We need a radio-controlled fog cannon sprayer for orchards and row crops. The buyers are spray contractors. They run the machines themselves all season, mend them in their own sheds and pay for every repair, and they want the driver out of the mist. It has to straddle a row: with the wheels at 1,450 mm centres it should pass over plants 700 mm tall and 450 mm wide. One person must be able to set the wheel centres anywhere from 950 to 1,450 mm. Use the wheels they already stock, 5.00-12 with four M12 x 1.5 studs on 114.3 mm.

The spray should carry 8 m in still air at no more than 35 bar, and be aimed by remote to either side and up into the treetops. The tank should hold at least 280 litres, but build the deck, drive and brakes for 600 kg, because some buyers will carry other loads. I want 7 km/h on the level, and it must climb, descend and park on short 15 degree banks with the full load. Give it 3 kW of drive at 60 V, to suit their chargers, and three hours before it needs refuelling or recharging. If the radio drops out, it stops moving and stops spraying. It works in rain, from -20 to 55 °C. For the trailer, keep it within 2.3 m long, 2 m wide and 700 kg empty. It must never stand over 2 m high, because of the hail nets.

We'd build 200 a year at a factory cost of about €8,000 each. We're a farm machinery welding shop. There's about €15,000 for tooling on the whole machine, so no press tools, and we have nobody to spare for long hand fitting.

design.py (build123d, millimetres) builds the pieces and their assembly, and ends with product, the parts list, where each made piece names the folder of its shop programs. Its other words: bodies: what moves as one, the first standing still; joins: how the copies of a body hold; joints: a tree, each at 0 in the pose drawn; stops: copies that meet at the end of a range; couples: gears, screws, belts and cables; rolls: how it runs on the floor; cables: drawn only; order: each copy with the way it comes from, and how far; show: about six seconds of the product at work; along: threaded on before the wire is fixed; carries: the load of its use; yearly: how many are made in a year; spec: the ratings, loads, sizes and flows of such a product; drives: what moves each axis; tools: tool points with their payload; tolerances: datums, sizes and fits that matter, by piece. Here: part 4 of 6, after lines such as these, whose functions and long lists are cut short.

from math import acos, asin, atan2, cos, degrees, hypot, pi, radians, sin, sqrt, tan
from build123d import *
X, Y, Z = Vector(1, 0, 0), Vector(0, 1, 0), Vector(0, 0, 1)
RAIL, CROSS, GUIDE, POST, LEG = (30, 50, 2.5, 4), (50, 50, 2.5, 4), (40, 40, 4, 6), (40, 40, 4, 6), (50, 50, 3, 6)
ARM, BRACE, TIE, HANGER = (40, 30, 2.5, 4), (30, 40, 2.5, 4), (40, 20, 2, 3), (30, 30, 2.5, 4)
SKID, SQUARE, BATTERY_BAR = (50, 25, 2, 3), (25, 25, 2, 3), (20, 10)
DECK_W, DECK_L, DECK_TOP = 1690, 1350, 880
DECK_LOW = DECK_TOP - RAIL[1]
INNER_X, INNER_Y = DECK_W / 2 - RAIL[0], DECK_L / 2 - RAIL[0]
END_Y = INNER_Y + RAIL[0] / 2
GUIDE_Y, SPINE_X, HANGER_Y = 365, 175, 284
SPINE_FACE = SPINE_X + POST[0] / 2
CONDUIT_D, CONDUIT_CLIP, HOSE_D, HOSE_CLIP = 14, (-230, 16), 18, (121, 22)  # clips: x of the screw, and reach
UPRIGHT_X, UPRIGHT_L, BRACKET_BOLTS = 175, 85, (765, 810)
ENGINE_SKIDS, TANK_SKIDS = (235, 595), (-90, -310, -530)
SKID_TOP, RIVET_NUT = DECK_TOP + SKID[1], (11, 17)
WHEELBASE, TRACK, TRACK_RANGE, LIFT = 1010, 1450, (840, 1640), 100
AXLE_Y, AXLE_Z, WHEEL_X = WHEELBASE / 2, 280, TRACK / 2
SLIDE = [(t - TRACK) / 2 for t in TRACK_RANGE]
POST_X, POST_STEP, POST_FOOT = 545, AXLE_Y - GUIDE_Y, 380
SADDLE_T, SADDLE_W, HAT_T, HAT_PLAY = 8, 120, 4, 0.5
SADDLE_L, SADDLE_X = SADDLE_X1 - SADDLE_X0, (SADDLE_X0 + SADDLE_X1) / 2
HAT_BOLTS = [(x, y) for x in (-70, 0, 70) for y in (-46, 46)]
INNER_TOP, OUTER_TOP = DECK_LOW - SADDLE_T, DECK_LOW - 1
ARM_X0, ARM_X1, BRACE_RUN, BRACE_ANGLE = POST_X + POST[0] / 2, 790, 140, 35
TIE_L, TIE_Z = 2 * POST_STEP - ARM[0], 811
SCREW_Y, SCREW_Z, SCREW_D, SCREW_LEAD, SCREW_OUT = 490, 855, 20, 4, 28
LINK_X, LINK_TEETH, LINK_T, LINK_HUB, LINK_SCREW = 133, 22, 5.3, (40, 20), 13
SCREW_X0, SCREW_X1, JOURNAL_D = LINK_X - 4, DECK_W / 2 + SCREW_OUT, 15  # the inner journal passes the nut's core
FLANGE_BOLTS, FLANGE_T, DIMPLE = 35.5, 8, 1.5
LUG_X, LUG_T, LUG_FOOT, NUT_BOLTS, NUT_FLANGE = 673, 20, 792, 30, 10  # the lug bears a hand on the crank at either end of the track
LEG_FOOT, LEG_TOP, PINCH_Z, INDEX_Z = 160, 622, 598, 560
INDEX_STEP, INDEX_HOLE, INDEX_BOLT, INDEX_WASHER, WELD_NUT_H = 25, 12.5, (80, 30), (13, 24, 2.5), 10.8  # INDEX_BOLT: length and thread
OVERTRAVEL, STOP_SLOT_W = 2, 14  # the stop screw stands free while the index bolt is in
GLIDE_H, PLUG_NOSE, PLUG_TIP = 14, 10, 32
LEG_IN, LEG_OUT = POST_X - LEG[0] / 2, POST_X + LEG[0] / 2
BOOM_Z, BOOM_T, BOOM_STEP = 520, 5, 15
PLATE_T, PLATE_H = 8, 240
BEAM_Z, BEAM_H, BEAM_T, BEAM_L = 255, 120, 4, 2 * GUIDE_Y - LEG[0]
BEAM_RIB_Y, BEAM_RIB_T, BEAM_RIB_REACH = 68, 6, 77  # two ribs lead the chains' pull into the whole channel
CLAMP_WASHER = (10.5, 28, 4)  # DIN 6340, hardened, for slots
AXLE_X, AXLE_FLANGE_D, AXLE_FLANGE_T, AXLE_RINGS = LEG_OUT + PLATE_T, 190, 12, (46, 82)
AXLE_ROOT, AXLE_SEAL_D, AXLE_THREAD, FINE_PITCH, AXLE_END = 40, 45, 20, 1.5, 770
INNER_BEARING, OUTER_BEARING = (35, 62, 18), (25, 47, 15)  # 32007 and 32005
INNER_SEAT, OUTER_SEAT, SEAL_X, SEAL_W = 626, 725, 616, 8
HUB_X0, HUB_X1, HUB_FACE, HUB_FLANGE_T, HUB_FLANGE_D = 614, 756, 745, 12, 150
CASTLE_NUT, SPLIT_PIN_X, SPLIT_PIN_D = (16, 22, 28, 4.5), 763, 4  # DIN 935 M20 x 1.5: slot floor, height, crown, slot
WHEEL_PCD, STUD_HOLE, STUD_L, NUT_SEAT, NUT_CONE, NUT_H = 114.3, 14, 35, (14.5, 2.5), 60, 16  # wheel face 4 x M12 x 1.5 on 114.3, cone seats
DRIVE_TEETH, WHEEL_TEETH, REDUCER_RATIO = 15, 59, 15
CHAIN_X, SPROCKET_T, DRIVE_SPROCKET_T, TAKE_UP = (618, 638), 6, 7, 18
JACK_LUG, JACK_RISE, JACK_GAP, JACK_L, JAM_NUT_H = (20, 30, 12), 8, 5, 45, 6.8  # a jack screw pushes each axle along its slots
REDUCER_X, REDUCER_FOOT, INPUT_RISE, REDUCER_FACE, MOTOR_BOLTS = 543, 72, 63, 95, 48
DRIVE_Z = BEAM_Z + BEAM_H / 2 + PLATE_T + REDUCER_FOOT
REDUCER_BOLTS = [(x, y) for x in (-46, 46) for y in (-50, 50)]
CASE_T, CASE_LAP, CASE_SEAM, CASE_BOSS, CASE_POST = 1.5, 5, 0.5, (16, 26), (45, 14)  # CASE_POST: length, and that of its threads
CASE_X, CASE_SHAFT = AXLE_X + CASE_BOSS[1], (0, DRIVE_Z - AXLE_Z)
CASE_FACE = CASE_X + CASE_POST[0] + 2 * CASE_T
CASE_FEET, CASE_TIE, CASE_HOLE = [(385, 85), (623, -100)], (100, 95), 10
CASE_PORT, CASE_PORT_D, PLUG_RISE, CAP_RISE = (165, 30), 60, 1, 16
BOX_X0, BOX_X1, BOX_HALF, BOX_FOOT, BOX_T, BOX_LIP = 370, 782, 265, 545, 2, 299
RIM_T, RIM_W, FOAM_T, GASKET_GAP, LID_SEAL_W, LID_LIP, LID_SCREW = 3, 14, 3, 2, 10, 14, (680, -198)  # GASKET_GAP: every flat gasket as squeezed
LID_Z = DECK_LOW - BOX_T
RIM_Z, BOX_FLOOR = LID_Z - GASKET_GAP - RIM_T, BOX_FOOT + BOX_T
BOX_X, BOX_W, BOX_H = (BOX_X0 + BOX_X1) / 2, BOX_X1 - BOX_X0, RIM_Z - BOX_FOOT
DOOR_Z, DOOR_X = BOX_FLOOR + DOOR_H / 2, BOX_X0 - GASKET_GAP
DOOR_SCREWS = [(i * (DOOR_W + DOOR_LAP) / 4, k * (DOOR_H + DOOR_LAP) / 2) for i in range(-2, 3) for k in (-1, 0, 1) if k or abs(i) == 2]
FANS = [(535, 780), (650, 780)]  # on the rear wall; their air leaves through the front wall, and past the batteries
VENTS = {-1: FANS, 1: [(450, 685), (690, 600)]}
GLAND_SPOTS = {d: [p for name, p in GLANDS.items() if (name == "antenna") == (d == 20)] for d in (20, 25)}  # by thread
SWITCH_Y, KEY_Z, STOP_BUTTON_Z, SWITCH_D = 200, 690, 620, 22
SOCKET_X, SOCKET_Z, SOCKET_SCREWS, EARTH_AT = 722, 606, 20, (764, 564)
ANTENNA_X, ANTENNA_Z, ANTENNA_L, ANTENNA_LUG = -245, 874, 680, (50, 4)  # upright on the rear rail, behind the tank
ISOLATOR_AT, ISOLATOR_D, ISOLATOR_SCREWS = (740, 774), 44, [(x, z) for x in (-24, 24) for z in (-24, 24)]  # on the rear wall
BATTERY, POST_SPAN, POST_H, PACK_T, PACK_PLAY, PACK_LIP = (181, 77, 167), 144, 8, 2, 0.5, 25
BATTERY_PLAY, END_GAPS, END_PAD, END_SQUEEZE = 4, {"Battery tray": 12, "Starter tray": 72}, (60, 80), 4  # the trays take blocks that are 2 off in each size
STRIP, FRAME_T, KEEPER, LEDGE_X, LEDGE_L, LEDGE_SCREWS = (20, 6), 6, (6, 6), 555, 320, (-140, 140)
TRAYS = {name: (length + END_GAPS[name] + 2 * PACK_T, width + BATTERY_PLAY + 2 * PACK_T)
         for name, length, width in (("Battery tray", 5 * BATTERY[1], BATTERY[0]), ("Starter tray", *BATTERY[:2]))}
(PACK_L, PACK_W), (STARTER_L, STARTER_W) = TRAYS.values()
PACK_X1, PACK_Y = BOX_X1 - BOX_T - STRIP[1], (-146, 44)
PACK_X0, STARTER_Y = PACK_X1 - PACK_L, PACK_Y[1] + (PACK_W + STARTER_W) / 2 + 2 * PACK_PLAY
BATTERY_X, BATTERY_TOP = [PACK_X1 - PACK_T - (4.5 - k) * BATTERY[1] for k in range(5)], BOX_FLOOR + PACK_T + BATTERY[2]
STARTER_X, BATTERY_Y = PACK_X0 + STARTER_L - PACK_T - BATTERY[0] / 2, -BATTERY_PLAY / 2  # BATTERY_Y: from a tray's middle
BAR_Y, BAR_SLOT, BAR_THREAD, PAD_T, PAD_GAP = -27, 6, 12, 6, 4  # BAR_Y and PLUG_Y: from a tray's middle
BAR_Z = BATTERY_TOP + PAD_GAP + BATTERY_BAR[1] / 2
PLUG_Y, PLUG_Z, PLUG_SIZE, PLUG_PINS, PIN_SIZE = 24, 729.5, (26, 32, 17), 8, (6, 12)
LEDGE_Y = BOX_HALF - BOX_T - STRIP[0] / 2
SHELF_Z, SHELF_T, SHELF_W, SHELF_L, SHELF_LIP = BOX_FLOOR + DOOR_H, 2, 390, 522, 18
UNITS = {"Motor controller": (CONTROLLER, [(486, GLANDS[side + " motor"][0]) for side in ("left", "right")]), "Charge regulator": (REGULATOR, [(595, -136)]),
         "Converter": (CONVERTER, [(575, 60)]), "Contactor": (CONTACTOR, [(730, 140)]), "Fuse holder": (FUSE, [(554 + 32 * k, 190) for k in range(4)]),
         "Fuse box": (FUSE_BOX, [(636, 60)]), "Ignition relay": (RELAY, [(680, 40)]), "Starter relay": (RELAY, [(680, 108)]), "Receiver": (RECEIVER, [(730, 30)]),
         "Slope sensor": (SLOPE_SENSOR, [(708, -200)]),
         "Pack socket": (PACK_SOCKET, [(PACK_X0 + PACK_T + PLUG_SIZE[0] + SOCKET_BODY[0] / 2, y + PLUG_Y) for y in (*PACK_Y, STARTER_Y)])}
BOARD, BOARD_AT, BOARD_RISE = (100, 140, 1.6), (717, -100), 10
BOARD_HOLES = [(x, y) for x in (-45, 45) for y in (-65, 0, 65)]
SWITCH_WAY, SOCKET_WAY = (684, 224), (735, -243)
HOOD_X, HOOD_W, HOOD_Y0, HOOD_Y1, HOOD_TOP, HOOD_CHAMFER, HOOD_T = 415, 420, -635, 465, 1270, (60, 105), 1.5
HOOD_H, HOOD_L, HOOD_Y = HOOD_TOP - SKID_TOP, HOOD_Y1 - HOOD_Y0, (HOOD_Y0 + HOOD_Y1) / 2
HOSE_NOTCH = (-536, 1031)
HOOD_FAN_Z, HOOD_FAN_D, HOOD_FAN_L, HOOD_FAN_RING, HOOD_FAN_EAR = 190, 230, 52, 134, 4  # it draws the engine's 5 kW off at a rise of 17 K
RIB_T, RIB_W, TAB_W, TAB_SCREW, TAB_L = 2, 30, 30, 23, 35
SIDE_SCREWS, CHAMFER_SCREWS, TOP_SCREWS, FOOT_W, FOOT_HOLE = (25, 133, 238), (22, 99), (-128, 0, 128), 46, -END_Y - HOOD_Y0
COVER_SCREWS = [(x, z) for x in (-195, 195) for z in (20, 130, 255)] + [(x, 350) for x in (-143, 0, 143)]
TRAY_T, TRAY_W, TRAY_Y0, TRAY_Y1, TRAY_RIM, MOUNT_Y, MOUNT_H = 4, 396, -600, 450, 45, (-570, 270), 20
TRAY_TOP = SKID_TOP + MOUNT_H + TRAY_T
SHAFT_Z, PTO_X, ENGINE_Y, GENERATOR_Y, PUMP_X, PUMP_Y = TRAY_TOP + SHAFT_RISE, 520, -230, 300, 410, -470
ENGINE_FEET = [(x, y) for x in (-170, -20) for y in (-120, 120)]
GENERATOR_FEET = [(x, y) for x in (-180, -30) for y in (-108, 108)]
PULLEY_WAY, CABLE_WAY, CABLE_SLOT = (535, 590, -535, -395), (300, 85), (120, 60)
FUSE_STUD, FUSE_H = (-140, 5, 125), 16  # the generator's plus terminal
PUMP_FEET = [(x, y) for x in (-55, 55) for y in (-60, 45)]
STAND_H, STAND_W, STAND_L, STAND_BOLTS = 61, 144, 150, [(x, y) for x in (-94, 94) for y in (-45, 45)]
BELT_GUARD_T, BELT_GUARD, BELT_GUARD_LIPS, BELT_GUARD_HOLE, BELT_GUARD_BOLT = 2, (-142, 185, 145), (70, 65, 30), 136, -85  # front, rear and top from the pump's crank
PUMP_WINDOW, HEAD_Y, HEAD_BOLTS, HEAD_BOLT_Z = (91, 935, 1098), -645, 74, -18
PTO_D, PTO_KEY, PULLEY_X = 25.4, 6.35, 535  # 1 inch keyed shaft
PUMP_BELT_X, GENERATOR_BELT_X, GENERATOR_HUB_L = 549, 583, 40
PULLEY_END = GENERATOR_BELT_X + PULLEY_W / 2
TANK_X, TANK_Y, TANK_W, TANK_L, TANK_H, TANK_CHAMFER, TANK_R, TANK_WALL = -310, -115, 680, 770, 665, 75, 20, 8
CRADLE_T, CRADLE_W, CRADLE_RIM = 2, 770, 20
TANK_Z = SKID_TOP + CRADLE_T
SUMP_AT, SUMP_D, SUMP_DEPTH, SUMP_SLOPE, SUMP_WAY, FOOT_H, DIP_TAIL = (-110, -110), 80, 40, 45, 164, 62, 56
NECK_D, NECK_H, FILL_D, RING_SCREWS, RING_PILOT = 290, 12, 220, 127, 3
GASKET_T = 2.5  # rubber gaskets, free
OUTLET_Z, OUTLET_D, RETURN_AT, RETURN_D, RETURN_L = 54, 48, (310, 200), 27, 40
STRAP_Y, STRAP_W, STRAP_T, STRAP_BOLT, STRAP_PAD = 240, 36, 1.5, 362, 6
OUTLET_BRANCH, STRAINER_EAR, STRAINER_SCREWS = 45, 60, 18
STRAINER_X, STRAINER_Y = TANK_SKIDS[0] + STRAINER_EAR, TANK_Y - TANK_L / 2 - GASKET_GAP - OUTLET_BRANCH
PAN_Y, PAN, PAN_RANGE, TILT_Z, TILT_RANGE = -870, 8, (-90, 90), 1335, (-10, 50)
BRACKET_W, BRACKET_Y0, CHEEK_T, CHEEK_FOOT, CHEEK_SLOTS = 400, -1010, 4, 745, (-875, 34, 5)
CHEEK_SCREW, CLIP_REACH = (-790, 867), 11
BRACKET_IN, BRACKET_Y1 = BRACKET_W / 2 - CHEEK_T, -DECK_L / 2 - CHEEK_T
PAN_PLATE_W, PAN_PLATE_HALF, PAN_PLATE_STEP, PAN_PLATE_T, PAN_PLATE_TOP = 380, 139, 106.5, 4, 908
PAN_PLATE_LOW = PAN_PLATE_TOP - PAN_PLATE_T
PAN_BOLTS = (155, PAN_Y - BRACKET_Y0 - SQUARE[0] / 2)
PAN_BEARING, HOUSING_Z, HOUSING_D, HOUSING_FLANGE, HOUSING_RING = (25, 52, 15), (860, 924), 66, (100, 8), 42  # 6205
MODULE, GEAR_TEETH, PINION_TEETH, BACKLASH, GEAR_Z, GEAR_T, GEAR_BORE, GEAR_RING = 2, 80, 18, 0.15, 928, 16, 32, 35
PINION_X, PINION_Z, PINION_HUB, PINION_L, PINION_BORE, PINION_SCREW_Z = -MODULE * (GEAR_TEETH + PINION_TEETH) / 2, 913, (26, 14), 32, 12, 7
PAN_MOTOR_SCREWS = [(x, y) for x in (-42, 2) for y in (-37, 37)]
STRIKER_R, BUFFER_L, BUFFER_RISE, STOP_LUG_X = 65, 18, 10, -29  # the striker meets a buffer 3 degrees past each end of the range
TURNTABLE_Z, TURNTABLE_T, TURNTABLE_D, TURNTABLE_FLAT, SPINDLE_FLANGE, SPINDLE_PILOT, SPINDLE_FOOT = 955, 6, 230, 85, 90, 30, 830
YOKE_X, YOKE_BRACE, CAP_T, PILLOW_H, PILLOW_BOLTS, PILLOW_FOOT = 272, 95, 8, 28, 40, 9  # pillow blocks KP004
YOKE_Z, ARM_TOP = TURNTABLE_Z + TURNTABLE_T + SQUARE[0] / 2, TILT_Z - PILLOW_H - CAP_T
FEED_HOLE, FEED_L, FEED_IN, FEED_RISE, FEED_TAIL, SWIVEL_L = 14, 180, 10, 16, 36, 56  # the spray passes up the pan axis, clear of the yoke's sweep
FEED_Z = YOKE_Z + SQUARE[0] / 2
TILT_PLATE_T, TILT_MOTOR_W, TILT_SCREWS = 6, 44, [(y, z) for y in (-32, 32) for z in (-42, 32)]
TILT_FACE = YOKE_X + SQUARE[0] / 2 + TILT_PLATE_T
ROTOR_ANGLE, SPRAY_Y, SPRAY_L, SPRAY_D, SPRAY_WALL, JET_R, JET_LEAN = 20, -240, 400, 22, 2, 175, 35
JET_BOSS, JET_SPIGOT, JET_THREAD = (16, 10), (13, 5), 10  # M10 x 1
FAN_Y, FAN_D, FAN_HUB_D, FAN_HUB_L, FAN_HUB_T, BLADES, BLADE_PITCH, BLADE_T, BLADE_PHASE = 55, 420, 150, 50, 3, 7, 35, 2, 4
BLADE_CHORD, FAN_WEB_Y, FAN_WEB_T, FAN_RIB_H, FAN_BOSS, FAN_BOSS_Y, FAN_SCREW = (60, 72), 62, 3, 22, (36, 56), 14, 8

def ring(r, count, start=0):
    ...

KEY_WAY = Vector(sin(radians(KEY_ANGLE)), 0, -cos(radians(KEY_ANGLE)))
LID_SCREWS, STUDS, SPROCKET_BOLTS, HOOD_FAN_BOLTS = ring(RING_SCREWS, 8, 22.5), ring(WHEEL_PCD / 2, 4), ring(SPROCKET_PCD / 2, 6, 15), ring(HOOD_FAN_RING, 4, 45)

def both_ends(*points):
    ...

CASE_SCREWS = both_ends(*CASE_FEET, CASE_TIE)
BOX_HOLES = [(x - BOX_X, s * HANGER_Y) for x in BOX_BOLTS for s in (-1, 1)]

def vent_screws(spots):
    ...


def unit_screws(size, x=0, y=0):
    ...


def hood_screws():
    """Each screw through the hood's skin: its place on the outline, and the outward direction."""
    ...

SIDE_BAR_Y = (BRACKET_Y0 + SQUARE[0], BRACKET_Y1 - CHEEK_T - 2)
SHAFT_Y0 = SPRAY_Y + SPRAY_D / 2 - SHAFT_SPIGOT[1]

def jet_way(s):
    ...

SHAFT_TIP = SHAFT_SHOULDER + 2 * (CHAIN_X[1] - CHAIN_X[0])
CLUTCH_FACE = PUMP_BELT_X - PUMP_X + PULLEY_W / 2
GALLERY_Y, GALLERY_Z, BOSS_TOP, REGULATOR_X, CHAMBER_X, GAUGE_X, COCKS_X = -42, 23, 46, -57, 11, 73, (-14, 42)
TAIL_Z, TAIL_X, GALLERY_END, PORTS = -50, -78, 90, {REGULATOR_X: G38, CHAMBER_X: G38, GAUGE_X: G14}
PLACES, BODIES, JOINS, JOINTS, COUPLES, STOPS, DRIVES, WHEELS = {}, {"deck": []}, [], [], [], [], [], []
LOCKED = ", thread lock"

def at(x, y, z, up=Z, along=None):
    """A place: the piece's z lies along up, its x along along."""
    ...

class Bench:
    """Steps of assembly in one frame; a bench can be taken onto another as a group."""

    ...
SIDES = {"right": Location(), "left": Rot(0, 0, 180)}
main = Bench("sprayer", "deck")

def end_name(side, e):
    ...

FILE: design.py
def build_carriage(side, e):
    name, slope = end_name(side, e), radians(BRACE_ANGLE)
    bench = Bench(name + " carriage", side + " track", SIDES[side])
    spots = {"Inner post": (e * GUIDE_Y, INNER_TOP), "Outer post": (e * (AXLE_Y + POST_STEP), OUTER_TOP)}
    tie = bench.put("Carriage tie", at(ARM_X1 - TIE[0] / 2, e * AXLE_Y, TIE_Z, along=Y))
    arms, posts, bushes = [], [], []
    for k, (piece, (y, top)) in enumerate(spots.items()):
        arms += bench.put("Carriage arm", at((ARM_X0 + ARM_X1) / 2, y, top - ARM[1] / 2), Z, weld=tie)
        posts += bench.put(piece, at(POST_X, y, (top + POST_FOOT) / 2, Y * -e, Z), -X, weld=arms[k:])
        middle = at(ARM_X0 + BRACE_RUN / 2, y, top - ARM[1] - BRACE_RUN / 2 * tan(slope), -Y, Vector(cos(slope), 0, sin(slope)))
        bench.put("Carriage brace", middle, Y * e * (2 * k - 1), weld=[arms[k], posts[k]])
    bench.put("Nut lug", at(LUG_X + LUG_T * (e < 0), e * SCREW_Y, SCREW_Z, X * e, Y * e), Z, weld=arms)
    bench.put("Saddle", at(SADDLE_X, e * GUIDE_Y, INNER_TOP), Z, weld=[arms[0], posts[0]])
    for (y, _), post in zip(spots.values(), posts):
        bushes += bench.put("Leg bush", at(POST_X, y, LEG_TOP), -Z, LEG_TOP - POST_FOOT + 10, side + " height")
        bench.put("Post glide", at(POST_X, y, POST_FOOT), -Z, 25, press=[post])
    nut = bench.put("Lead nut", at(LUG_X, e * SCREW_Y, SCREW_Z, -X), -X)
    bench.screw("Cap screw M6x20" + LOCKED, [(LUG_X - NUT_FLANGE, e * SCREW_Y + s, SCREW_Z) for s in (-NUT_BOLTS, NUT_BOLTS)], -X)
    main.take(bench, -Z, 80)

    on_deck = Bench(name + " slide", side + " track", SIDES[side])
    hat = on_deck.put("Guide hat", at(SADDLE_X, e * GUIDE_Y, DECK_LOW), Z)
    on_deck.screw("Bolt M8x12" + LOCKED, [(SADDLE_X + x, e * GUIDE_Y + y, DECK_LOW + HAT_T) for x, y in HAT_BOLTS], Z)
    on_deck.body, screw, locks = "deck", name + " screw", []
    for piece, x, way, length, wall, shaft, set_screw in (("Flange bearing", INNER_X, -X, 50, RAIL[0], SCREW_D, 6), ("Journal bearing", SPINE_FACE, X, 60, POST[0], JOURNAL_D, 8)):
        on_deck.put(piece, at(x, e * SCREW_Y, SCREW_Z, way), way, 30)
        locks.append(on_deck.collar(piece + " ring", at(x + way.X, e * SCREW_Y, SCREW_Z, way, Z), screw, DIMPLE, shaft, set_screw))
        on_deck.bolt(8, length, [Vector(x, e * SCREW_Y + s, SCREW_Z) + way * FLANGE_T for s in (-FLANGE_BOLTS, FLANGE_BOLTS)], way, FLANGE_T + wall)
    lead = on_deck.put("Lead screw", at(SCREW_X0, e * SCREW_Y, SCREW_Z, X), X, SCREW_X1 - SCREW_X0, screw)
    for lock in locks:
        lock(on_deck)
    on_deck.body = screw
    sprocket = on_deck.put("Link sprocket", at(LINK_X - LINK_T / 2, e * SCREW_Y, SCREW_Z, X), -X, 25)
    on_deck.screw("Set screw M6x12" + LOCKED, [(LINK_X - LINK_T / 2 + LINK_SCREW, e * SCREW_Y, SCREW_Z + JOURNAL_D / 2 - DIMPLE + 12)], Z)
    on_deck.joint(screw, "hinge", "deck", (INNER_X, e * SCREW_Y, SCREW_Z), X)
    main.steps += on_deck.steps
    return posts, hat[0], lead + nut, sprocket, bushes


def link_screws(side, carriages):
    """With the wheels jacked, a hand cranks either screw, and the chain turns the other in step; the threads lock themselves."""
    bench, (first, second) = Bench(side + " link", "deck", SIDES[side]), (end_name(side, e) + " screw" for e in (-1, 1))
    chain = bench.add("Link chain", at(LINK_X, -SCREW_Y, SCREW_Z, X))
    main.step(chain, None, 0, in_place="threaded")  # and closed with its connecting link
    for screw, e in ((first, -1), (second, 1)):
        COUPLES.append({"follows": screw, "drive": side + " track", "ratio": -360 / SCREW_LEAD, "between": carriages[e][2]})
    COUPLES.append({"follows": second, "drive": first, "between": carriages[1][3] + carriages[-1][3], "belt": chain[0]})


def axle_spots(e):
    return lambda x, u=0, v=0: (x, e * AXLE_Y + u, AXLE_Z + v)


def build_axle(side, e, frame):
    axle, on_axle = Bench(end_name(side, e) + " wheel axle", frame.body, frame.frame), axle_spots(e)
    disc = axle.put("Axle flange", at(*on_axle(AXLE_X), X))
    axle.put("Stub axle", at(*on_axle(AXLE_X), X), X, 20, weld=disc)
    frame.take(axle, X, 30)
    inner, outer, heads = ring(AXLE_RINGS[0], 6, 90), ring(AXLE_RINGS[1], 5, 90), LEG_OUT - CLAMP_WASHER[2]
    frame.put("Clamp washer", [at(*on_axle(heads, *p), X) for p in inner + outer], -X, 10)
    frame.screw("Bolt M10x25" + LOCKED, [on_axle(heads, *p) for p in inner], -X)
    frame.bolt(10, 45, [on_axle(heads, *p) for p in outer], -X, CLAMP_WASHER[2] + PLATE_T + AXLE_FLANGE_T)
    # a polyamide patch locks the jack screw, as no spanner reaches a jam nut behind the chain case
    frame.screw(f"Cap screw M8x{JACK_L}" + LOCKED, [on_axle(AXLE_X + JACK_RISE, -e * (AXLE_FLANGE_D / 2 + JACK_L))], Y * -e, 25)


def on_case(x, points):
    return [(x, y, AXLE_Z + z) for y, z in points]


def build_case_back(side, frame):
    bench = Bench(side + " case back", frame.body, frame.frame)
    bench.put("Case back", at(CASE_X, 0, AXLE_Z, X))
    bench.screw("Case post" + LOCKED, on_case(CASE_X + CASE_T, both_ends(CASE_TIE)), X, 20)
    bench.screw("Lock nut M8", on_case(CASE_X, both_ends(CASE_TIE)), -X, 20)
    frame.take(bench, X, AXLE_END - CASE_X + 20)
    frame.screw("Case post" + LOCKED, on_case(CASE_X + CASE_T, both_ends(*CASE_FEET)), X, 20)


def build_case_cover(frame):
    cover = frame.put("Case cover", at(CASE_FACE, 0, AXLE_Z, -X, -Y), X, AXLE_END - CASE_X + 20)
    frame.screw("Bolt M8x12" + LOCKED, on_case(CASE_FACE, CASE_SCREWS), X)
    for piece, spots in (("Shaft cap", [CASE_SHAFT]), ("Case plug", both_ends(CASE_PORT))):
        frame.put(piece, [at(*p, X) for p in on_case(CASE_FACE, spots)], X, 20, snap=cover)


def build_hub(side, e, frame, plane):
    name, on_axle = end_name(side, e) + " wheel", axle_spots(e)
    bench, x, back = Bench(name + " hub", name, frame.frame), CHAIN_X[plane] - SPROCKET_T / 2, HUB_FACE - HUB_FLANGE_T
    hub = bench.put("Hub", at(*on_axle(HUB_X0), X))
    bench.put("Inner hub cup", at(*on_axle(INNER_SEAT), X), -X, 40, press=hub)
    bench.also("Inner hub cone", at(*on_axle(INNER_SEAT), X), frame.body)
    bench.put("Hub seal", at(*on_axle(SEAL_X), X), -X, 20, press=hub)
    for p in STUDS:
        stud = bench.add("Wheel stud", at(*on_axle(back, *p), -X), press=hub)
        bench.step(stud, None, 0, path=[bench.way(X * -(STUD_L + 4)), bench.way(Vector(0, *p))])
    if plane == 0:
        bench.put("Sprocket spacer", at(*on_axle(x + SPROCKET_T), X), -X, 50)
    sprocket = bench.put("Wheel sprocket", at(*on_axle(x), X), -X, 50)
    bench.screw(("Bolt M10x45", "Bolt M10x25")[plane] + LOCKED, [on_axle(x, *p) for p in SPROCKET_BOLTS], -X)
    frame.take(bench, X, 170)
    frame.put("Outer hub cup", at(*on_axle(OUTER_SEAT), X), X, 50, name, press=hub)
    frame.also("Outer hub cone", at(*on_axle(OUTER_SEAT), X))
    frame.put("Support washer", at(*on_axle(OUTER_SEAT + OUTER_BEARING[2]), X), X, 40)
    frame.screw("Castle nut", [on_axle(OUTER_SEAT + OUTER_BEARING[2] + 3)], X, 30)  # drawn up, then eased to the next slot for 0.03 to 0.15 of end play
    frame.put("Split pin", at(*on_axle(SPLIT_PIN_X), -Z), Z, 40)
    frame.put("Dust cap", at(*on_axle(HUB_X1), X), X, 30, name, press=hub)
    frame.joint(name, "hinge", frame.body, on_axle(WHEEL_X), X * (1 if side == "right" else -1))
    return name, sprocket


def build_drive(side, frame):
    output, rotor, roll = side + " drive", side + " motor", X * (1 if side == "right" else -1)
    bench, flange_at = Bench(side + " gearmotor", frame.body, frame.frame), at(REDUCER_X, REDUCER_FACE, DRIVE_Z + INPUT_RISE, Y)
    bench.put("Reducer", at(REDUCER_X, 0, DRIVE_Z))
    pair = bench.also("Reducer input", flange_at, rotor) + bench.also("Reducer shaft", at(REDUCER_X, 0, DRIVE_Z, X), output)
    motor = bench.put("Traction motor", flange_at, Y, 50) + bench.also("Motor rotor", flange_at, rotor)
    bench.screw("Bolt M8x20", [(REDUCER_X + x, REDUCER_FACE + 10, DRIVE_Z + INPUT_RISE + z) for x in (-MOTOR_BOLTS, MOTOR_BOLTS) for z in (-MOTOR_BOLTS, MOTOR_BOLTS)], Y)
    bench.put("Motor fan", flange_at, Y, 25, rotor, press=motor[1:])
    bench.put("Fan cowl", flange_at, Y, 90, press=motor[:1])
    bench.body, end = output, REDUCER_X + SHAFT_TIP
    sprockets = [bench.put("Drive sprocket", at(x - DRIVE_SPROCKET_T / 2, 0, DRIVE_Z, X), X, 50) for x in CHAIN_X]
    bench.put("End washer", at(end, 0, DRIVE_Z, X), X, 10)
    bench.screw("Bolt M8x20" + LOCKED, [(end + 4, 0, DRIVE_Z)], X)
    frame.take(bench, Z, 100)
    frame.screw("Bolt M8x20", [(REDUCER_X + x, y, BEAM_Z + BEAM_H / 2) for x, y in REDUCER_BOLTS], -Z)
    frame.joint(output, "hinge", frame.body, (REDUCER_X, 0, DRIVE_Z), roll)
    frame.joint(rotor, "hinge", frame.body, (REDUCER_X, REDUCER_FACE, DRIVE_Z + INPUT_RISE), Y)
    COUPLES.append({"follows": rotor, "drive": output, "ratio": REDUCER_RATIO, "between": pair, "unit": True})
    return output, motor, sprockets

def build_side(side, stops):
    carriages = {e: build_carriage(side, e) for e in (-1, 1)}
    link_screws(side, carriages)
    # legs and posts are welded in one jig; the legs' tube has no inner bead, and each post has 0.3 all round at its bush and at its glide
    frame, middle, legs = Bench(side + " side frame", side + " height", SIDES[side]), (LEG_TOP + LEG_FOOT) / 2, []
    beam = frame.put("Side beam", at(LEG_IN, 0, BEAM_Z, X))
    ribs = frame.put("Beam rib", [at(LEG_IN + BEAM_T, s * BEAM_RIB_Y, BEAM_Z, -Y) for s in (-1, 1)], X, weld=beam)
    frame.put("Reducer plate", at(REDUCER_X, 0, BEAM_Z + BEAM_H / 2), Z, weld=beam + ribs)
    for e in (-1, 1):
        ys = e * GUIDE_Y, e * (AXLE_Y + POST_STEP)
        inner = frame.put("Inner leg", at(POST_X, ys[0], middle, -X, Z), Y * e, weld=beam, press=carriages[e][4][:1])
        frame.put("Locking weld nut", at(POST_X, ys[0] - e * LEG[0] / 2, INDEX_Z, Y * -e), Y * -e, 20, weld=inner)
        plate = frame.put("Axle plate", at(LEG_OUT + PLATE_T * (e < 0), e * AXLE_Y, AXLE_Z, X * e, Y * e), X, weld=inner)
        frame.put("Jack lug", at(AXLE_X, e * (AXLE_Y - AXLE_FLANGE_D / 2 - JACK_GAP), AXLE_Z, Y * -e), X, weld=plate)
        # a case back, screwed to the bosses, is their jig while they are welded
        frame.put("Case boss", [at(*p) for p in on_case(AXLE_X + CASE_BOSS[1] / 2, [(e * y, z) for y, z in CASE_FEET])], X, 20, weld=plate)
        outer = frame.put("Outer leg", at(POST_X, ys[1], middle, -X if e < 0 else -Y, Z), -X, weld=plate, press=carriages[e][4][1:])
        frame.put("Weld nut", at(POST_X, ys[1] - e * LEG[0] / 2, PINCH_Z, Y * -e), Y * -e, 20, weld=outer)
        for y, tube in zip(ys, (inner, outer)):
            frame.put("Weld nut", at(LEG_IN, y, PINCH_Z, -X), -X, 20, weld=tube)
        if "front" in end_name(side, e):
            lugs = [at(POST_X + s * BOOM_STEP - e * BOOM_T / 2, ys[1] + e * LEG[0] / 2, BOOM_Z, X * e, Y * e) for s in (-1, 1)]
            frame.put("Boom lug", lugs, Y * e, 20, weld=outer)
        legs += ys
    output, motor, sprockets = build_drive(side, frame)
    for e in (-1, 1):
        build_axle(side, e, frame)
    build_case_back(side, frame)
    for plane, e in enumerate((-1, 1)):
        wheel, sprocket = build_hub(side, e, frame, plane)
        chain = frame.add("Chain", at(CHAIN_X[plane], e * AXLE_Y, AXLE_Z, X * -e, Y * -e))
        frame.step(chain, None, 0, in_place="threaded")  # and closed with its connecting link
        if "front" in wheel:
            COUPLES.append({"follows": output, "drive": wheel, "between": sprockets[plane] + sprocket, "belt": chain[0]})
            # 4.8 N m (14.4 peak) x 59 x 0.9 up to 3000 rpm, which is 5.4 km/h; with a weakened field 4500 rpm gives 8 km/h
            # the two 10 N m brakes give 4200 N at the tyres, and hold the machine with its rated 600 kg on 21 degrees, with the tank full on 27
            DRIVES.append({"joint": wheel, "by": motor, "rated": 255, "peak": 765, "speed": 455, "brake": True})
        else:
            COUPLES.append({"follows": wheel, "drive": output, "between": sprocket + sprockets[plane], "belt": chain[0]})
    build_case_cover(frame)
    main.take(frame, -Z, LEG_TOP - POST_FOOT + GLIDE_H + PLUG_NOSE + 10)

    last = Bench(side + " wheels", frame.body, frame.frame)
    index, stop_screws, turns = {}, {}, lambda travel: round(travel / 1.75) * 360
    for e in (-1, 1):
        last.body, wheel = frame.body, end_name(side, e) + " wheel"
        stop_screws[e] = last.screw("Bolt M12x25" + LOCKED, [(POST_X, e * (AXLE_Y + POST_STEP - LEG[0] / 2 - WELD_NUT_H), PINCH_Z)], Y * -e)[0]
        last.body, face = end_name(side, e) + " index bolt", Vector(POST_X, e * (GUIDE_Y + LEG[0] / 2), INDEX_Z)
        last.put("Index washer", at(*face, Y * e), Y * e, 10)
        # its plain shank carries the wheel's load through both walls of leg and post; it goes in before the pinch bolts are drawn up
        index[last.body] = last.put("Index bolt", at(*(face + Y * e * INDEX_WASHER[2]), Y * e), Y * e, INDEX_BOLT[0] + 4)[0]
        last.joint(last.body, "screw", frame.body, face, Y * e, pitch=1.75, range=[0, turns(INDEX_BOLT[0] + 2)], comes_out=True)
        last.body = wheel
        last.put("Rim", at(WHEEL_X, e * AXLE_Y, AXLE_Z, X), X, 130)
        WHEELS.append([wheel, last.also("Tyre", at(WHEEL_X, e * AXLE_Y, AXLE_Z, X) * (Location() if side == "right" else Rot(0, 180, 0)))[0]])
        last.screw("Wheel nut", [(HUB_FACE + NUT_SEAT[1], e * AXLE_Y + u, AXLE_Z + v) for u, v in STUDS], X, 25)
    last.body = frame.body
    for k, y in enumerate(legs, 1):  # these press the posts on their bushes
        last.jammed(f"{side} pinch bolt {k}", "Bolt M12x35", "Jam nut", (POST_X - POST[0] / 2 - 35, y, PINCH_Z), (LEG_IN - 2 * WELD_NUT_H, y, PINCH_Z), -X)
    main.steps += last.steps
    (posts, hat, lead, *_), ends = carriages[-1], [-OVERTRAVEL, LIFT + OVERTRAVEL]
    last.joint(side + " track", "slide", "deck", (SADDLE_X, -GUIDE_Y, DECK_LOW), X, range=SLIDE, holds_by=lead)
    last.joint(frame.body, "slide", side + " track", (POST_X, -GUIDE_Y, PINCH_Z), -Z, range=ends, after={name: turns(INDEX_BOLT[0] - 4) for name in index},
               holds_by=[index[end_name(side, -1) + " index bolt"], posts[0]])
    STOPS.extend({"joint": side + " track", "at": end, "between": [hat, stop]} for end, stop in zip(SLIDE, stops[side, -1][::-1]))
    STOPS.extend({"joint": frame.body, "at": end, "between": [stop_screws[-1], posts[1]]} for end in ends)


def build_box():
    box, shelf, door, top = Bench("battery box", "deck"), Bench("electrics", "deck"), Bench("box door", "deck"), SHELF_Z + SHELF_T
    shell = box.put("Battery box", at(BOX_X, 0, BOX_FOOT))
    box.put("Battery frame", at(BOX_X, 0, BOX_FLOOR), Z, 300, weld=shell)
    box.put("Battery guide", at(BOX_X, PACK_Y[0] - PACK_W / 2 - PACK_PLAY - STRIP[0] / 2, BOX_FLOOR + STRIP[1] / 2), Z, 300, weld=shell)
    box.put("Shelf ledge", [at(LEDGE_X, s * LEDGE_Y, SHELF_Z - STRIP[1] / 2) for s in (-1, 1)], Z, 100, weld=shell)
    walls = box.put("Box outer wall", at(BOX_X1 - BOX_T, 0, BOX_FOOT, X), X, 20, weld=shell) + box.put("Box inner wall", at(BOX_X0, 0, BOX_FOOT, X), -X, 20, weld=shell)
    middle = sum(PACK_Y) / 2
    box.put("Battery guide", at(PACK_X1 + STRIP[1] / 2, middle, BOX_FLOOR + STRIP[0] / 2, X), Z, 300, weld=walls[:1])
    box.put("Battery guide", at(BOX_X1 - BOX_T - STRIP[0] / 2, middle, SHELF_Z - STRIP[1] / 2, along=Y), Z, 100, weld=walls[:1])
    box.put("Tray keeper", at(BOX_X0 + BOX_T + KEEPER[0] / 2, 0, SHELF_Z + KEEPER[1] / 2, along=Y), Z, 100, weld=walls[1:])
    rim = box.put("Box rim", at(BOX_X, 0, RIM_Z), Z, 20, weld=shell + walls)
    for piece, z in (("Stop button", STOP_BUTTON_Z), ("Key switch", KEY_Z)):
        box.put(piece, at(BOX_X1, SWITCH_Y, z, X), X, 50)
        box.screw("Switch nut", [(BOX_X1 - BOX_T, SWITCH_Y, z)], -X, 45)
    box.put("Charge socket", at(SOCKET_X, -BOX_HALF, SOCKET_Z, -Y), -Y, 25)
    box.screw("Tapping screw 4.8x9.5", [(SOCKET_X + s, -BOX_HALF - 3, SOCKET_Z) for s in (-SOCKET_SCREWS, SOCKET_SCREWS)], -Y)
    box.screw("Bolt M6x16", [(EARTH_AT[0], -BOX_HALF, EARTH_AT[1])], -Y)
    box.step(box.add("Lock nut M6", at(EARTH_AT[0], BOX_T - BOX_HALF, EARTH_AT[1], Y)), None, 0, path=[[0, 60, 0], [-60, 0, 0], [0, 0, BOX_H]])

    plate = shelf.put("Shelf", at(BOX_X, 0, SHELF_Z))
    shelf.put("Lid post", at(*LID_SCREW, top), Z, 20)
    shelf.screw("Pan screw M5x12" + LOCKED, [(*LID_SCREW, SHELF_Z)], -Z)
    posts = [(BOARD_AT[0] + x, BOARD_AT[1] + y) for x, y in BOARD_HOLES]
    shelf.put("Standoff", [at(*p, SHELF_Z) for p in posts], -Z, 40, press=plate)
    shelf.put("Control board", at(*BOARD_AT, SHELF_Z + BOARD_RISE), Z, 20)
    shelf.screw("Pan screw M3x6", [(*p, SHELF_Z + BOARD_RISE + BOARD[2]) for p in posts], Z)
    shelf.put("Grommet", [at(*p, top) for p in (SWITCH_WAY, SOCKET_WAY)], Z, 20, snap=plate)
    for piece, (size, spots) in UNITS.items():
        shelf.put(piece, [at(*p, top) for p in spots], Z, 80)
        shelf.screw("Tapping screw 4.8x9.5", [(*p, top + 2) for spot in spots for p in unit_screws(size, *spot)], Z)
    box.take(shelf, Z, 120)
    box.screw("Pan screw M5x12" + LOCKED, [(LEDGE_X + x, s * LEDGE_Y, top) for x in LEDGE_SCREWS for s in (-1, 1)], Z, 100)
    for d, spots in GLAND_SPOTS.items():
        box.put(f"Cable gland M{d}", [at(BOX_X0, *p, -X) for p in spots], -X, 14)
        box.screw(f"Gland nut M{d}", [(BOX_X0 + BOX_T, *p) for p in spots], X, 12)
    for piece, s, spots in (("Box fan", 1, FANS), *(("Box vent", s, spots) for s, spots in VENTS.items())):
        box.put(piece, [at(x, s * BOX_HALF, z, Y * s, X * -s) for x, z in spots], Y * s, 40)
        box.screw("Tapping screw 4.8x9.5", [(x, s * (BOX_HALF + 2), z) for x, z in vent_screws(spots)], Y * s)
    box.put("Isolator", at(ISOLATOR_AT[0], BOX_HALF, ISOLATOR_AT[1], Y), Y, 60)
    box.screw("Tapping screw 4.8x13", [(ISOLATOR_AT[0] + x, BOX_HALF + 4, ISOLATOR_AT[1] + z) for x, z in ISOLATOR_SCREWS], Y)

    for k, (kind, y) in enumerate(zip(("Battery", "Battery", "Starter"), (*PACK_Y, STARTER_Y)), 1):
        pack, bar, (length, width) = Bench(f"battery pack {k}", "deck"), Bench(f"clamp bar {k}", "deck"), TRAYS[kind + " tray"]
        x, floor, gap = PACK_X0 + length / 2, BOX_FLOOR + PACK_T, END_GAPS[kind + " tray"]
        tray = pack.put(kind + " tray", at(x, y, BOX_FLOOR))
        pack.put(kind + " end pad", at(PACK_X0 + PACK_T, y, floor + 10 + END_PAD[1] / 2, X), Z, 200, glue=tray)
        pack.put(kind + " pad", at(x + gap / 2 - 2 * PACK_T, y + width / 2 - PACK_T, BOX_FLOOR + PACK_LIP - BATTERY_BAR[0] / 2, -Y), Z, 200, glue=tray)
        piece, xs, along = ("Battery", BATTERY_X, Y) if kind == "Battery" else ("Starter battery", [STARTER_X], X)
        for u in xs:
            pack.put(piece, at(u, y + BATTERY_Y, floor, along=along), Z, 200)
        strip = bar.put(kind + " bar", at(x, y + BAR_Y, BAR_Z))
        bar.put(kind + " pad", at(x + gap / 2, y + BAR_Y, BAR_Z - BATTERY_BAR[1] / 2, -Z), -Z, 10, glue=strip)
        pack.take(bar, Z, 40)
        for s in (1, -1):
            pack.screw("Pan screw M5x12" + LOCKED, [(x + s * length / 2, y + BAR_Y, BAR_Z)], X * s)
        pack.put("Pack plug", at(PACK_X0 + PACK_T, y + PLUG_Y, PLUG_Z, X), Z, 30)
        pack.screw("Pan screw M5x12" + LOCKED, [(PACK_X0, y + PLUG_Y + s, PLUG_Z) for s in (-PLUG_PINS, PLUG_PINS)], -X)
        box.take(pack, -X, length + 20)
    panel = door.put("Box door", at(DOOR_X, 0, DOOR_Z, -X))
    door.put("Door seal", at(DOOR_X, 0, DOOR_Z, X), X, 10, glue=panel)
    door.put("Door pad", at(DOOR_X, 0, DOOR_Z, X), X, 10, glue=panel)
    box.take(door, -X, 20)
    box.screw("Tapping screw 4.8x13", [(DOOR_X - BOX_T, y, DOOR_Z + z) for y, z in DOOR_SCREWS], -X)
    box.put("Lid seal", at(BOX_X, 0, RIM_Z + RIM_T), Z, 10, glue=rim)
    box.put("Lid washer", [at(BOX_X + x, y, RIM_Z + RIM_T) for x, y in BOX_HOLES], Z, 10)  # the bolts draw up on these, and the seal keeps its squeeze
    box.put("Box lid", at(BOX_X, 0, LID_Z), Z, 20)
    box.screw("Pan screw M5x12", [(*LID_SCREW, DECK_LOW)], Z)
    main.steps += [{"group": box.name, "steps": box.steps}, {"put": ["@" + box.name], "path": [[0, 0, -4.5], [650, 0, 0]]}]
    for x, y in BOX_HOLES:
        main.bolt(8, 50, [(BOX_X + x, y, DECK_LOW + HANGER[1])], Z, DECK_LOW + HANGER[1] - RIM_Z)
    foot = ANTENNA_X, INNER_Y - ANTENNA_LUG[0] / 2
    main.put("Antenna", at(*foot, ANTENNA_Z), Z, 20)
    main.screw("Switch nut", [(*foot, ANTENNA_Z - ANTENNA_LUG[1])], -Z, 14)


def shaft_end(bench, x, y, body):
    held, bench.body = bench.body, body
    bench.put("End washer", at(x, y, SHAFT_Z, X), X, 10)
    bench.screw("Bolt M8x20" + LOCKED, [(x + 4, y, SHAFT_Z)], X)
    bench.body = held


def build_power():
    for k, x in enumerate(ENGINE_SKIDS):
        skid = Bench(f"engine skid {k + 1}", "deck")
        tube = skid.put("Engine skid", at(x, 0, SKID_TOP - SKID[1] / 2, along=Y))
        skid.sleeve("Skid sleeve", [(x, y, SKID_TOP) for y in (-END_Y, END_Y, *MOUNT_Y)], Z, tube)
        skid.put("Rubber mount", [at(x, y, SKID_TOP) for y in MOUNT_Y], Z, 45)
        skid.screw("Lock nut M8", [(x, y, DECK_TOP) for y in MOUNT_Y], -Z, 15)
        main.take(skid, Z, 30)
    main.screw("Bolt M8x40", [(x, END_Y, SKID_TOP) for x in ENGINE_SKIDS], Z)

    unit, pump, engine_at = Bench("power unit", "deck"), Bench("pump", "deck"), at(PTO_X, ENGINE_Y, SHAFT_Z)
    crank_at = at(PUMP_X, PUMP_Y, SHAFT_Z, X)
    crankcase = pump.put("Pump", at(PUMP_X, PUMP_Y, SHAFT_Z))
    pump.also("Pump crank", crank_at, "pump")
    pump.put("Pump stand", at(PUMP_X, PUMP_Y, TRAY_TOP), -Z, 20)
    pump.screw("Bolt M8x16" + LOCKED, [(PUMP_X + x, PUMP_Y + y, TRAY_TOP + STAND_H - TRAY_T) for x, y in PUMP_FEET], -Z)
    pump.put("Belt guard", at(PTO_X, PUMP_Y, SHAFT_Z, X), X, 80)
    pump.put("Clutch coil", crank_at, X, 100, press=crankcase)  # its torque tab is left off
    clutch = pump.also("Clutch pulley", crank_at, "pump")
    shaft_end(pump, PUMP_X + CLUTCH_FACE, PUMP_Y, "pump")
    tray = unit.put("Engine tray", at(HOOD_X, (TRAY_Y0 + TRAY_Y1) / 2, TRAY_TOP - TRAY_T))
    unit.put("Edge trim", at(*CABLE_WAY, TRAY_TOP - TRAY_T), Z, 15, snap=tray)
    unit.put("Engine", engine_at, Z, 40)
    unit.also("Crankshaft", at(PTO_X, ENGINE_Y, SHAFT_Z, X), "engine")
    for piece in ("Fuel tank", "Muffler", "Air cleaner"):
        unit.also(piece, engine_at)
    unit.also("Fuel cap", engine_at * Pos(-125, -50, 450))
    for x, y in ENGINE_FEET:
        bolt = unit.add("Bolt M10x35", at(PTO_X + x, ENGINE_Y + y, TRAY_TOP + 15))
        unit.step(bolt, None, 0, path=[[0, 0, 65], [300, 0, 0]])
    unit.screw("Lock nut M10", [(PTO_X + x, ENGINE_Y + y, TRAY_TOP - TRAY_T) for x, y in ENGINE_FEET], -Z, 18)
    unit.take(pump, -Y, 330)
    for side, length, over in ((-1, 20, TRAY_T), (1, 25, TRAY_T + BELT_GUARD_T)):
        unit.bolt(8, length, [(PUMP_X + x, PUMP_Y + y, TRAY_TOP + over) for x, y in STAND_BOLTS if x * side > 0], Z, over + TRAY_T)
    seat = Vector(PTO_X + BELT_GUARD_T, ENGINE_Y + BELT_GUARD_BOLT, SHAFT_Z)
    unit.put("Washer M8", at(*seat, X), X, 10)
    unit.screw("Bolt M8x16" + LOCKED, [seat + X * 1.6], X)
    unit.put("Generator", at(PTO_X, GENERATOR_Y, SHAFT_Z), Z, 40)
    unit.also("Generator rotor", at(PTO_X, GENERATOR_Y, SHAFT_Z, X), "generator")
    stud = Vector(PTO_X, GENERATOR_Y, SHAFT_Z) + Vector(FUSE_STUD)
    unit.put("Generator fuse", at(*stud), Z, 20)
    unit.screw("Bolt M8x25", [stud + Z * FUSE_H], Z)
    unit.bolt(10, 35, [(PTO_X + x, GENERATOR_Y + y, TRAY_TOP + 12) for x, y in GENERATOR_FEET], Z, 12 + TRAY_T)
    driver = unit.put("Engine pulley", at(PULLEY_X, ENGINE_Y, SHAFT_Z, X), X, 70, "engine")
    driven = unit.put("Generator pulley", at(PULLEY_END - GENERATOR_HUB_L, GENERATOR_Y, SHAFT_Z, X), X, 50, "generator")
    for name, y in (("engine", ENGINE_Y), ("generator", GENERATOR_Y)):
        shaft_end(unit, PULLEY_END, y, name)
    for name, x, way, wheel in (("pump", PUMP_BELT_X, -Y, clutch), ("generator", GENERATOR_BELT_X, Y, driven)):
        belt = unit.add(name.capitalize() + " belt", at(x, ENGINE_Y, SHAFT_Z, X, way))
        unit.step(belt, None, 0, in_place="wound")  # slipped on with its machine slid in along the slots
        COUPLES.append({"follows": name, "drive": "engine", "between": wheel + driver, "belt": belt[0]})
    for name, y in (("engine", ENGINE_Y), ("generator", GENERATOR_Y), ("pump", PUMP_Y)):  # the engine runs on its governor, and is no axis of the controller
        unit.joint(name, "hinge", "deck", (PTO_X, y, SHAFT_Z), X)
    main.take(unit, Z, 30)
    main.screw("Bolt M8x12" + LOCKED, [(x, y, TRAY_TOP) for x in ENGINE_SKIDS for y in MOUNT_Y], Z)


def build_hood():
    ends = (HOOD_Y0, -Y, "Front cover"), (HOOD_Y1, Y, "Rear cover")
    for y, out, piece in ends:
        main.put("Hood rib", at(HOOD_X, y, SKID_TOP, -out, X * out.Y), out, 50)
        end = Bench(piece.lower(), "deck")
        end.put(piece, at(HOOD_X, y, SKID_TOP, out, X * -out.Y))
        if out.Y > 0:
            fan = Vector(HOOD_X, y + HOOD_T, SKID_TOP + HOOD_FAN_Z)
            end.put("Hood fan", at(*fan, Y), Y, 20)
            end.bolt(6, 16, [fan + Vector(x, HOOD_FAN_EAR, z) for x, z in HOOD_FAN_BOLTS], Y, HOOD_FAN_EAR + HOOD_T)
        main.take(end, out, 50)
        main.screw("Tapping screw 4.8x9.5", [(HOOD_X + x, y + out.Y * HOOD_T, SKID_TOP + z) for x, z in COVER_SCREWS], out)
    main.screw("Bolt M8x40", [(x, -END_Y, SKID_TOP + RIB_T) for x in ENGINE_SKIDS], Z)
    main.screw("Tapping screw 4.8x9.5", [(x + s, HOOD_Y1 - FOOT_HOLE, SKID_TOP + RIB_T) for x in ENGINE_SKIDS for s in (-14, 14)], Z)
    head = at(PUMP_X, HEAD_Y, SHAFT_Z)
    on_gallery = lambda x, z=0: head * Pos(x, GALLERY_Y, BOSS_TOP + z)
    manifold = main.put("Pump head", head, -Y, 130)
    for piece, x, way in zip(("Left cock handle", "Right cock handle"), COCKS_X, (X, Y)):
        main.also(piece, head * at(x, GALLERY_Y - 22, GALLERY_Z + 12, Z, way), press=manifold)
    main.screw("Bolt M8x80", [(PUMP_X + s, HEAD_Y - 70, SHAFT_Z + HEAD_BOLT_Z) for s in (-HEAD_BOLTS, HEAD_BOLTS)], -Y)
    regulator = main.put("Regulator", on_gallery(REGULATOR_X), Z, 20)
    main.also("Relief lever", on_gallery(REGULATOR_X), press=regulator)
    main.also("Regulator knob", on_gallery(REGULATOR_X, 92), press=regulator)
    gauge = main.put("Gauge", on_gallery(GAUGE_X), Z, 12)
    main.also("Gauge dial", on_gallery(GAUGE_X), press=gauge)
    main.put("Air chamber", on_gallery(CHAMBER_X), Z, 20)
    main.put("Gallery plug", head * at(GALLERY_END, GALLERY_Y, GALLERY_Z, X), X, 12)
    hood = Bench("hood", "deck")
    skin = hood.put("Hood", at(HOOD_X, HOOD_Y, SKID_TOP))
    hood.put("Intake seal", at(HOOD_X - HOOD_W / 2 + HOOD_T, ENGINE_Y, SHAFT_Z, X), X, 20, glue=skin)
    main.take(hood, Z, 640)
    for p, n in hood_screws():
        notched = p.X < 0 and SKID_TOP + p.Y < HOSE_NOTCH[1]
        ys = (HOOD_Y0 + TAB_SCREW, HOOD_Y1 - TAB_SCREW)[notched:]
        main.screw("Tapping screw 4.8x9.5", [(HOOD_X + p.X, y, SKID_TOP + p.Y) for y in ys], Vector(n.X, 0, n.Y))


def build_tank():
    cradle, tank, neck = Bench("tank cradle", "deck"), Bench("tank", "deck", Pos(TANK_X, TANK_Y, TANK_Z)), TANK_H + NECK_H + GASKET_GAP
    tray = cradle.put("Tank tray", at(TANK_X, TANK_Y, SKID_TOP))
    skids = cradle.put("Tank skid", [at(x, 0, SKID_TOP - SKID[1] / 2, along=Y) for x in TANK_SKIDS], -Z, 30, weld=tray)
    for x, tube in zip(TANK_SKIDS[::2], skids[::2]):
        cradle.sleeve("Skid sleeve", [(x, y, SKID_TOP) for y in (-END_Y, END_Y)], Z, [tube])
    tank.put("Tank", Location())
    tank.put("Outlet gasket", at(0, -TANK_L / 2 - GASKET_GAP, OUTLET_Z, Y), -Y, 10)
    tank.put("Tank outlet", at(0, -TANK_L / 2 - GASKET_GAP, OUTLET_Z, -Y), -Y, DIP_TAIL + 10)
    nut = tank.add("Back nut", at(0, TANK_WALL - TANK_L / 2, OUTLET_Z, Y))
    tank.step(nut, None, 0, path=[[0, TANK_L / 2, 0], [0, 0, neck]])
    tank.put("Return gasket", at(TANK_W / 2 + GASKET_GAP, *RETURN_AT, -X), X, 10)
    tank.put("Return tail", at(TANK_W / 2 + GASKET_GAP, *RETURN_AT, X), X, 30)
    nut = tank.add("Return nut", at(TANK_W / 2 - TANK_WALL, *RETURN_AT, -X))
    tank.step(nut, None, 0, path=[[-TANK_W / 2, 0, 0], [0, -RETURN_AT[0], 0], [0, 0, neck]])
    tank.put("Return gasket", at(*SUMP_AT, -SUMP_DEPTH - GASKET_GAP), -Z, 10)
    tank.put("Drain cock", at(*SUMP_AT, -SUMP_DEPTH - GASKET_GAP, -Z), -Z, 30)
    foot = tank.add("Suction foot", at(*SUMP_AT, TANK_WALL - SUMP_DEPTH))
    tank.step(foot, None, 0, path=[[0, 0, 2 * SUMP_DEPTH], [-SUMP_AT[0], -SUMP_AT[1], 0], [0, 0, neck]])
    tank.put("Lid gasket", at(0, 0, neck - GASKET_T), Z, 10)
    collar = tank.put("Lid ring", at(0, 0, neck), Z, 20)
    tank.screw("Tapping screw 3.9x16", [(*p, neck + 4) for p in LID_SCREWS], Z, 45)
    tank.put("Fill basket", at(0, 0, neck), Z, 220, rests=collar)
    lid = tank.put("Tank lid", at(0, 0, neck), Z, 30)
    tank.also("Lid vent", at(0, 0, neck), press=lid)
    cradle.take(tank, Z, 140)
    feet = [(TANK_X + x, TANK_Y + y) for x in (-STRAP_BOLT, STRAP_BOLT) for y in (-STRAP_Y, STRAP_Y)]
    cradle.put("Strap pad", [at(*p, TANK_Z) for p in feet], Z, 10)  # they give, so that the straps draw down on the tank
    cradle.put("Tank strap", [at(TANK_X, TANK_Y + s, TANK_Z) for s in (-STRAP_Y, STRAP_Y)], Z, 750)
    cradle.bolt(8, 25, [(*p, TANK_Z + STRAP_PAD + STRAP_T) for p in feet], Z, STRAP_T + STRAP_PAD + CRADLE_T)
    cradle.put("Strainer", at(STRAINER_X, STRAINER_Y, SKID_TOP), X, 60)
    cradle.screw("Tapping screw 4.8x16", [(TANK_SKIDS[0], STRAINER_Y + s * STRAINER_SCREWS, SKID_TOP + 4) for s in (-1, 1)], Z)
    main.take(cradle, Z, 160)
    main.screw("Bolt M8x40", [(x, y, SKID_TOP) for x in TANK_SKIDS[::2] for y in (-END_Y, END_Y)], Z)


YOKE = Pos(0, PAN_Y, 0) * Rot(0, 0, PAN)
DRUM = YOKE * Pos(0, 0, TILT_Z)
ROTOR = DRUM * Rot(0, ROTOR_ANGLE, 0)

def build_mount():
    bracket, z = Bench("cannon bracket", "deck"), DECK_TOP - SQUARE[1] / 2
    front = bracket.put("Front bar", at(0, PAN_Y - PAN_BOLTS[1], z))
    sides = bracket.put("Side bar", [at(s * (BRACKET_IN - SQUARE[0] / 2), sum(SIDE_BAR_Y) / 2, z, along=Y) for s in (1, -1)], Z, 30, weld=front)
    rear = bracket.put("Rear bar", at(0, PAN_Y + PAN_BOLTS[1], z), Z, 30, weld=sides)
    for e, tube in ((-1, front), (1, rear)):
        bracket.sleeve("Bar sleeve", [(s * PAN_BOLTS[0], PAN_Y + e * PAN_BOLTS[1], DECK_TOP) for s in (1, -1)], Z, tube)
    for piece, s, bar in zip(("Right cheek", "Left cheek"), (1, -1), sides):
        bracket.put(piece, at(s * BRACKET_W / 2, -DECK_L / 2, DECK_TOP, X * -s, Y), X * s, weld=front + [bar])
    main.take(bracket, -Y, 30)
    main.bolt(10, 50, [(s * UPRIGHT_X, BRACKET_Y1, h) for s in (1, -1) for h in BRACKET_BOLTS], -Y, CHEEK_T + RAIL[0])

    for s, along in ((1, -Y), (-1, Z)):
        seat = Vector(s * BRACKET_W / 2, *CHEEK_SCREW)
        main.put("Cable clip", at(*seat, X * s, along), X * s, 20)
        main.screw("Tapping screw 4.8x16", [seat + X * s * 2], X * s)
    seat = Vector(HOSE_CLIP[0], -INNER_Y, DECK_TOP - RAIL[1] / 2)
    main.put("Hose clip", at(*seat, Y, -X), Y, 20)
    main.screw("Pan screw M5x12" + LOCKED, [seat + Y * 2], Y)

    base, yoke = Bench("pan base", "deck", Pos(0, PAN_Y, 0)), Bench("yoke", "pan", YOKE)
    plate = base.put("Pan plate", at(0, 0, DECK_TOP))
    base.put("Stop lug", [at(STOP_LUG_X - PAN_PLATE_T, s * STRIKER_R, PAN_PLATE_TOP, X) for s in (-1, 1)], Z, 20, weld=plate)
    housing = base.put("Pan housing", at(0, 0, HOUSING_Z[0]), -Z, 50)
    base.screw("Bolt M6x12" + LOCKED, [(*p, PAN_PLATE_TOP) for p in ring(HOUSING_RING, 4, 45)], Z)

    def bearing(h, way):
        base.put("Pan bearing outer ring", at(0, 0, h), way, 50, "deck", press=housing)
        base.also("Pan bearing inner ring", at(0, 0, h), "pan")

    bearing(HOUSING_Z[1] - PAN_BEARING[2], Z)
    buffers = [Vector(STOP_LUG_X, s * STRIKER_R, PAN_PLATE_TOP + BUFFER_RISE) for s in (-1, 1)]
    base.put("Buffer", [at(*p, X) for p in buffers], X, 20)
    base.screw("Lock nut M6", [p - X * PAN_PLATE_T for p in buffers], -X, 10)
    mesh = Rot(0, 0, (180 - PAN) % (360 / GEAR_TEETH) * GEAR_TEETH / PINION_TEETH + 180 / PINION_TEETH)
    motor = base.put("Pan motor", at(PINION_X, 0, PAN_PLATE_LOW), -Z, 50) + base.also("Pan motor shaft", at(PINION_X, 0, PAN_PLATE_LOW) * mesh, "pinion")
    base.screw("Pan screw M5x12" + LOCKED, [(PINION_X + x, y, PAN_PLATE_TOP) for x, y in PAN_MOTOR_SCREWS], Z)
    hub = at(PINION_X, 0, PINION_Z) * mesh
    pinion = base.put("Pan pinion", hub, Z, 40, "pinion")
    base.put("Set screw M6x8" + LOCKED, hub * at(-PINION_HUB[0] / 2, 0, PINION_SCREW_Z, -X), (mesh * Pos(-X)).position, 12, "pinion")

    table = yoke.put("Turntable", at(0, 0, TURNTABLE_Z))
    bar = yoke.put("Yoke bar", at(0, 0, YOKE_Z, -Y), Z, 30, weld=table)
    for s in (1, -1):
        arm = yoke.put("Yoke arm", at(s * YOKE_X, 0, (YOKE_Z + ARM_TOP) / 2, Y * -s, Z), Z, 30, weld=bar)
        middle = s * (YOKE_X - (SQUARE[0] + YOKE_BRACE) / 2), 0, YOKE_Z + (SQUARE[0] + YOKE_BRACE) / 2
        yoke.put("Yoke brace", at(*middle, Y * -s, Vector(s, 0, 1).normalized()), -Y, 30, weld=bar + arm)
        yoke.put("Yoke cap", at(s * YOKE_X, 0, ARM_TOP), Z, 20, weld=arm)
    yoke.put("Tilt plate", at(TILT_PLATE_T - TILT_FACE, 0, TILT_Z, -X, -Y), -X, 20, weld=arm)
    yoke.put("Pan spindle", at(0, 0, SPINDLE_FOOT), -Z, 20)
    gear = yoke.put("Pan gear", at(0, 0, GEAR_Z), -Z, 120)
    yoke.screw("Bolt M8x30", [(*p, TURNTABLE_Z + TURNTABLE_T) for p in ring(GEAR_RING, 4, 45)], Z)
    striker = STRIKER_R, 0, GEAR_Z - JAM_NUT_H
    yoke.jammed("striker", "Cap screw M8x20", "Jam nut M8", striker, striker, -Z)
    base.take(yoke, Z, 110)
    base.body = "pan"
    base.put("Bearing spacer", at(0, 0, HOUSING_Z[0] + PAN_BEARING[2]), -Z, 80)
    bearing(HOUSING_Z[0], -Z)
    base.put("Support washer", at(0, 0, HOUSING_Z[0], -Z), -Z, 35)
    base.screw("Lock nut M20x1.5", [(0, 0, HOUSING_Z[0] - 3)], -Z, 32)
    main.take(base, Z, 90)
    main.bolt(6, 40, [(a * PAN_BOLTS[0], PAN_Y + b * PAN_BOLTS[1], DECK_TOP + PAN_PLATE_T) for a in (-1, 1) for b in (-1, 1)], Z, PAN_PLATE_T + SQUARE[1])
    feed, riser = Bench("feed", "pan", YOKE), Bench("feed pipe", "pan", YOKE)
    riser.put("Feed pipe", at(0, 0, FEED_Z + FEED_IN - FEED_L))  # its threads are sealed with thread lock
    riser.put("Feed elbow", at(0, 0, FEED_Z), Z, 15)
    feed.take(riser, Z, FEED_L)
    feed.put("Feed swivel", at(0, 0, SPINDLE_FOOT, -Z), -Z, 20)
    main.steps += feed.steps
    base.joint("pan", "hinge", "deck", (0, 0, HOUSING_Z[1]), Z, range=[a - PAN for a in PAN_RANGE])
    base.joint("pinion", "hinge", "deck", (PINION_X, 0, PAN_PLATE_LOW), Z)
    COUPLES.append({"follows": "pinion", "drive": "pan", "ratio": -GEAR_TEETH / PINION_TEETH, "between": pinion + gear})
    DRIVES.append({"joint": "pan", "by": motor, "rated": 32, "peak": 60, "speed": 19, "brake": True})  # its self-locking worm is the brake


def build_rotor():
    fan, arm, pitch = Bench("fan", "rotor", ROTOR), Bench("spray arm", "rotor", ROTOR * at(0, SPRAY_Y, 0, -X, Z)), radians(BLADE_PITCH)
    web = fan.put("Fan web", at(0, FAN_WEB_Y, 0, Y))
    keyed = ROTOR.inverse() * DRUM * at(0, 0, 0, Y, KEY_WAY)
    fan.put("Fan boss", keyed * Pos(0, 0, FAN_BOSS_Y), -Y, 30, weld=web)
    rim = fan.put("Fan rim", at(0, FAN_Y, 0, Z, Y), Y, 50, weld=web)
    turns = [Rot(0, BLADE_PHASE + 360 * k / BLADES, 0) for k in range(BLADES)]
    fan.put("Fan rib", [turn * at(0, FAN_WEB_Y, 0, X, Z) for turn in turns], -Y, weld=web)
    # the welded fan is balanced on knife edges, by grinding its rim
    fan.put("Fan blade", [turn * at(0, FAN_Y, 0, Vector(sin(pitch), -cos(pitch)), Vector(cos(pitch), sin(pitch))) for turn in turns], -Y, weld=rim)
    tube = arm.put("Spray arm", Location())
    arm.put("Rotor shaft", arm.frame.inverse() * ROTOR * keyed * Pos(0, 0, SHAFT_Y0), Y, 20, weld=tube)
    for s in (1, -1):
        arm.put("Arm plug", at(s * SPRAY_L / 2, 0, 0, X * s), X * s, 15, weld=tube)
        arm.put("Nozzle boss", at(*(X * s * JET_R + jet_way(s) * SPRAY_D / 2), jet_way(s)), jet_way(s), 15, weld=tube)
    for s in (1, -1):
        arm.put("Nozzle", at(*(X * s * JET_R + jet_way(s) * (SPRAY_D / 2 + JET_BOSS[1])), jet_way(s)), jet_way(s), 15)
    return fan, arm
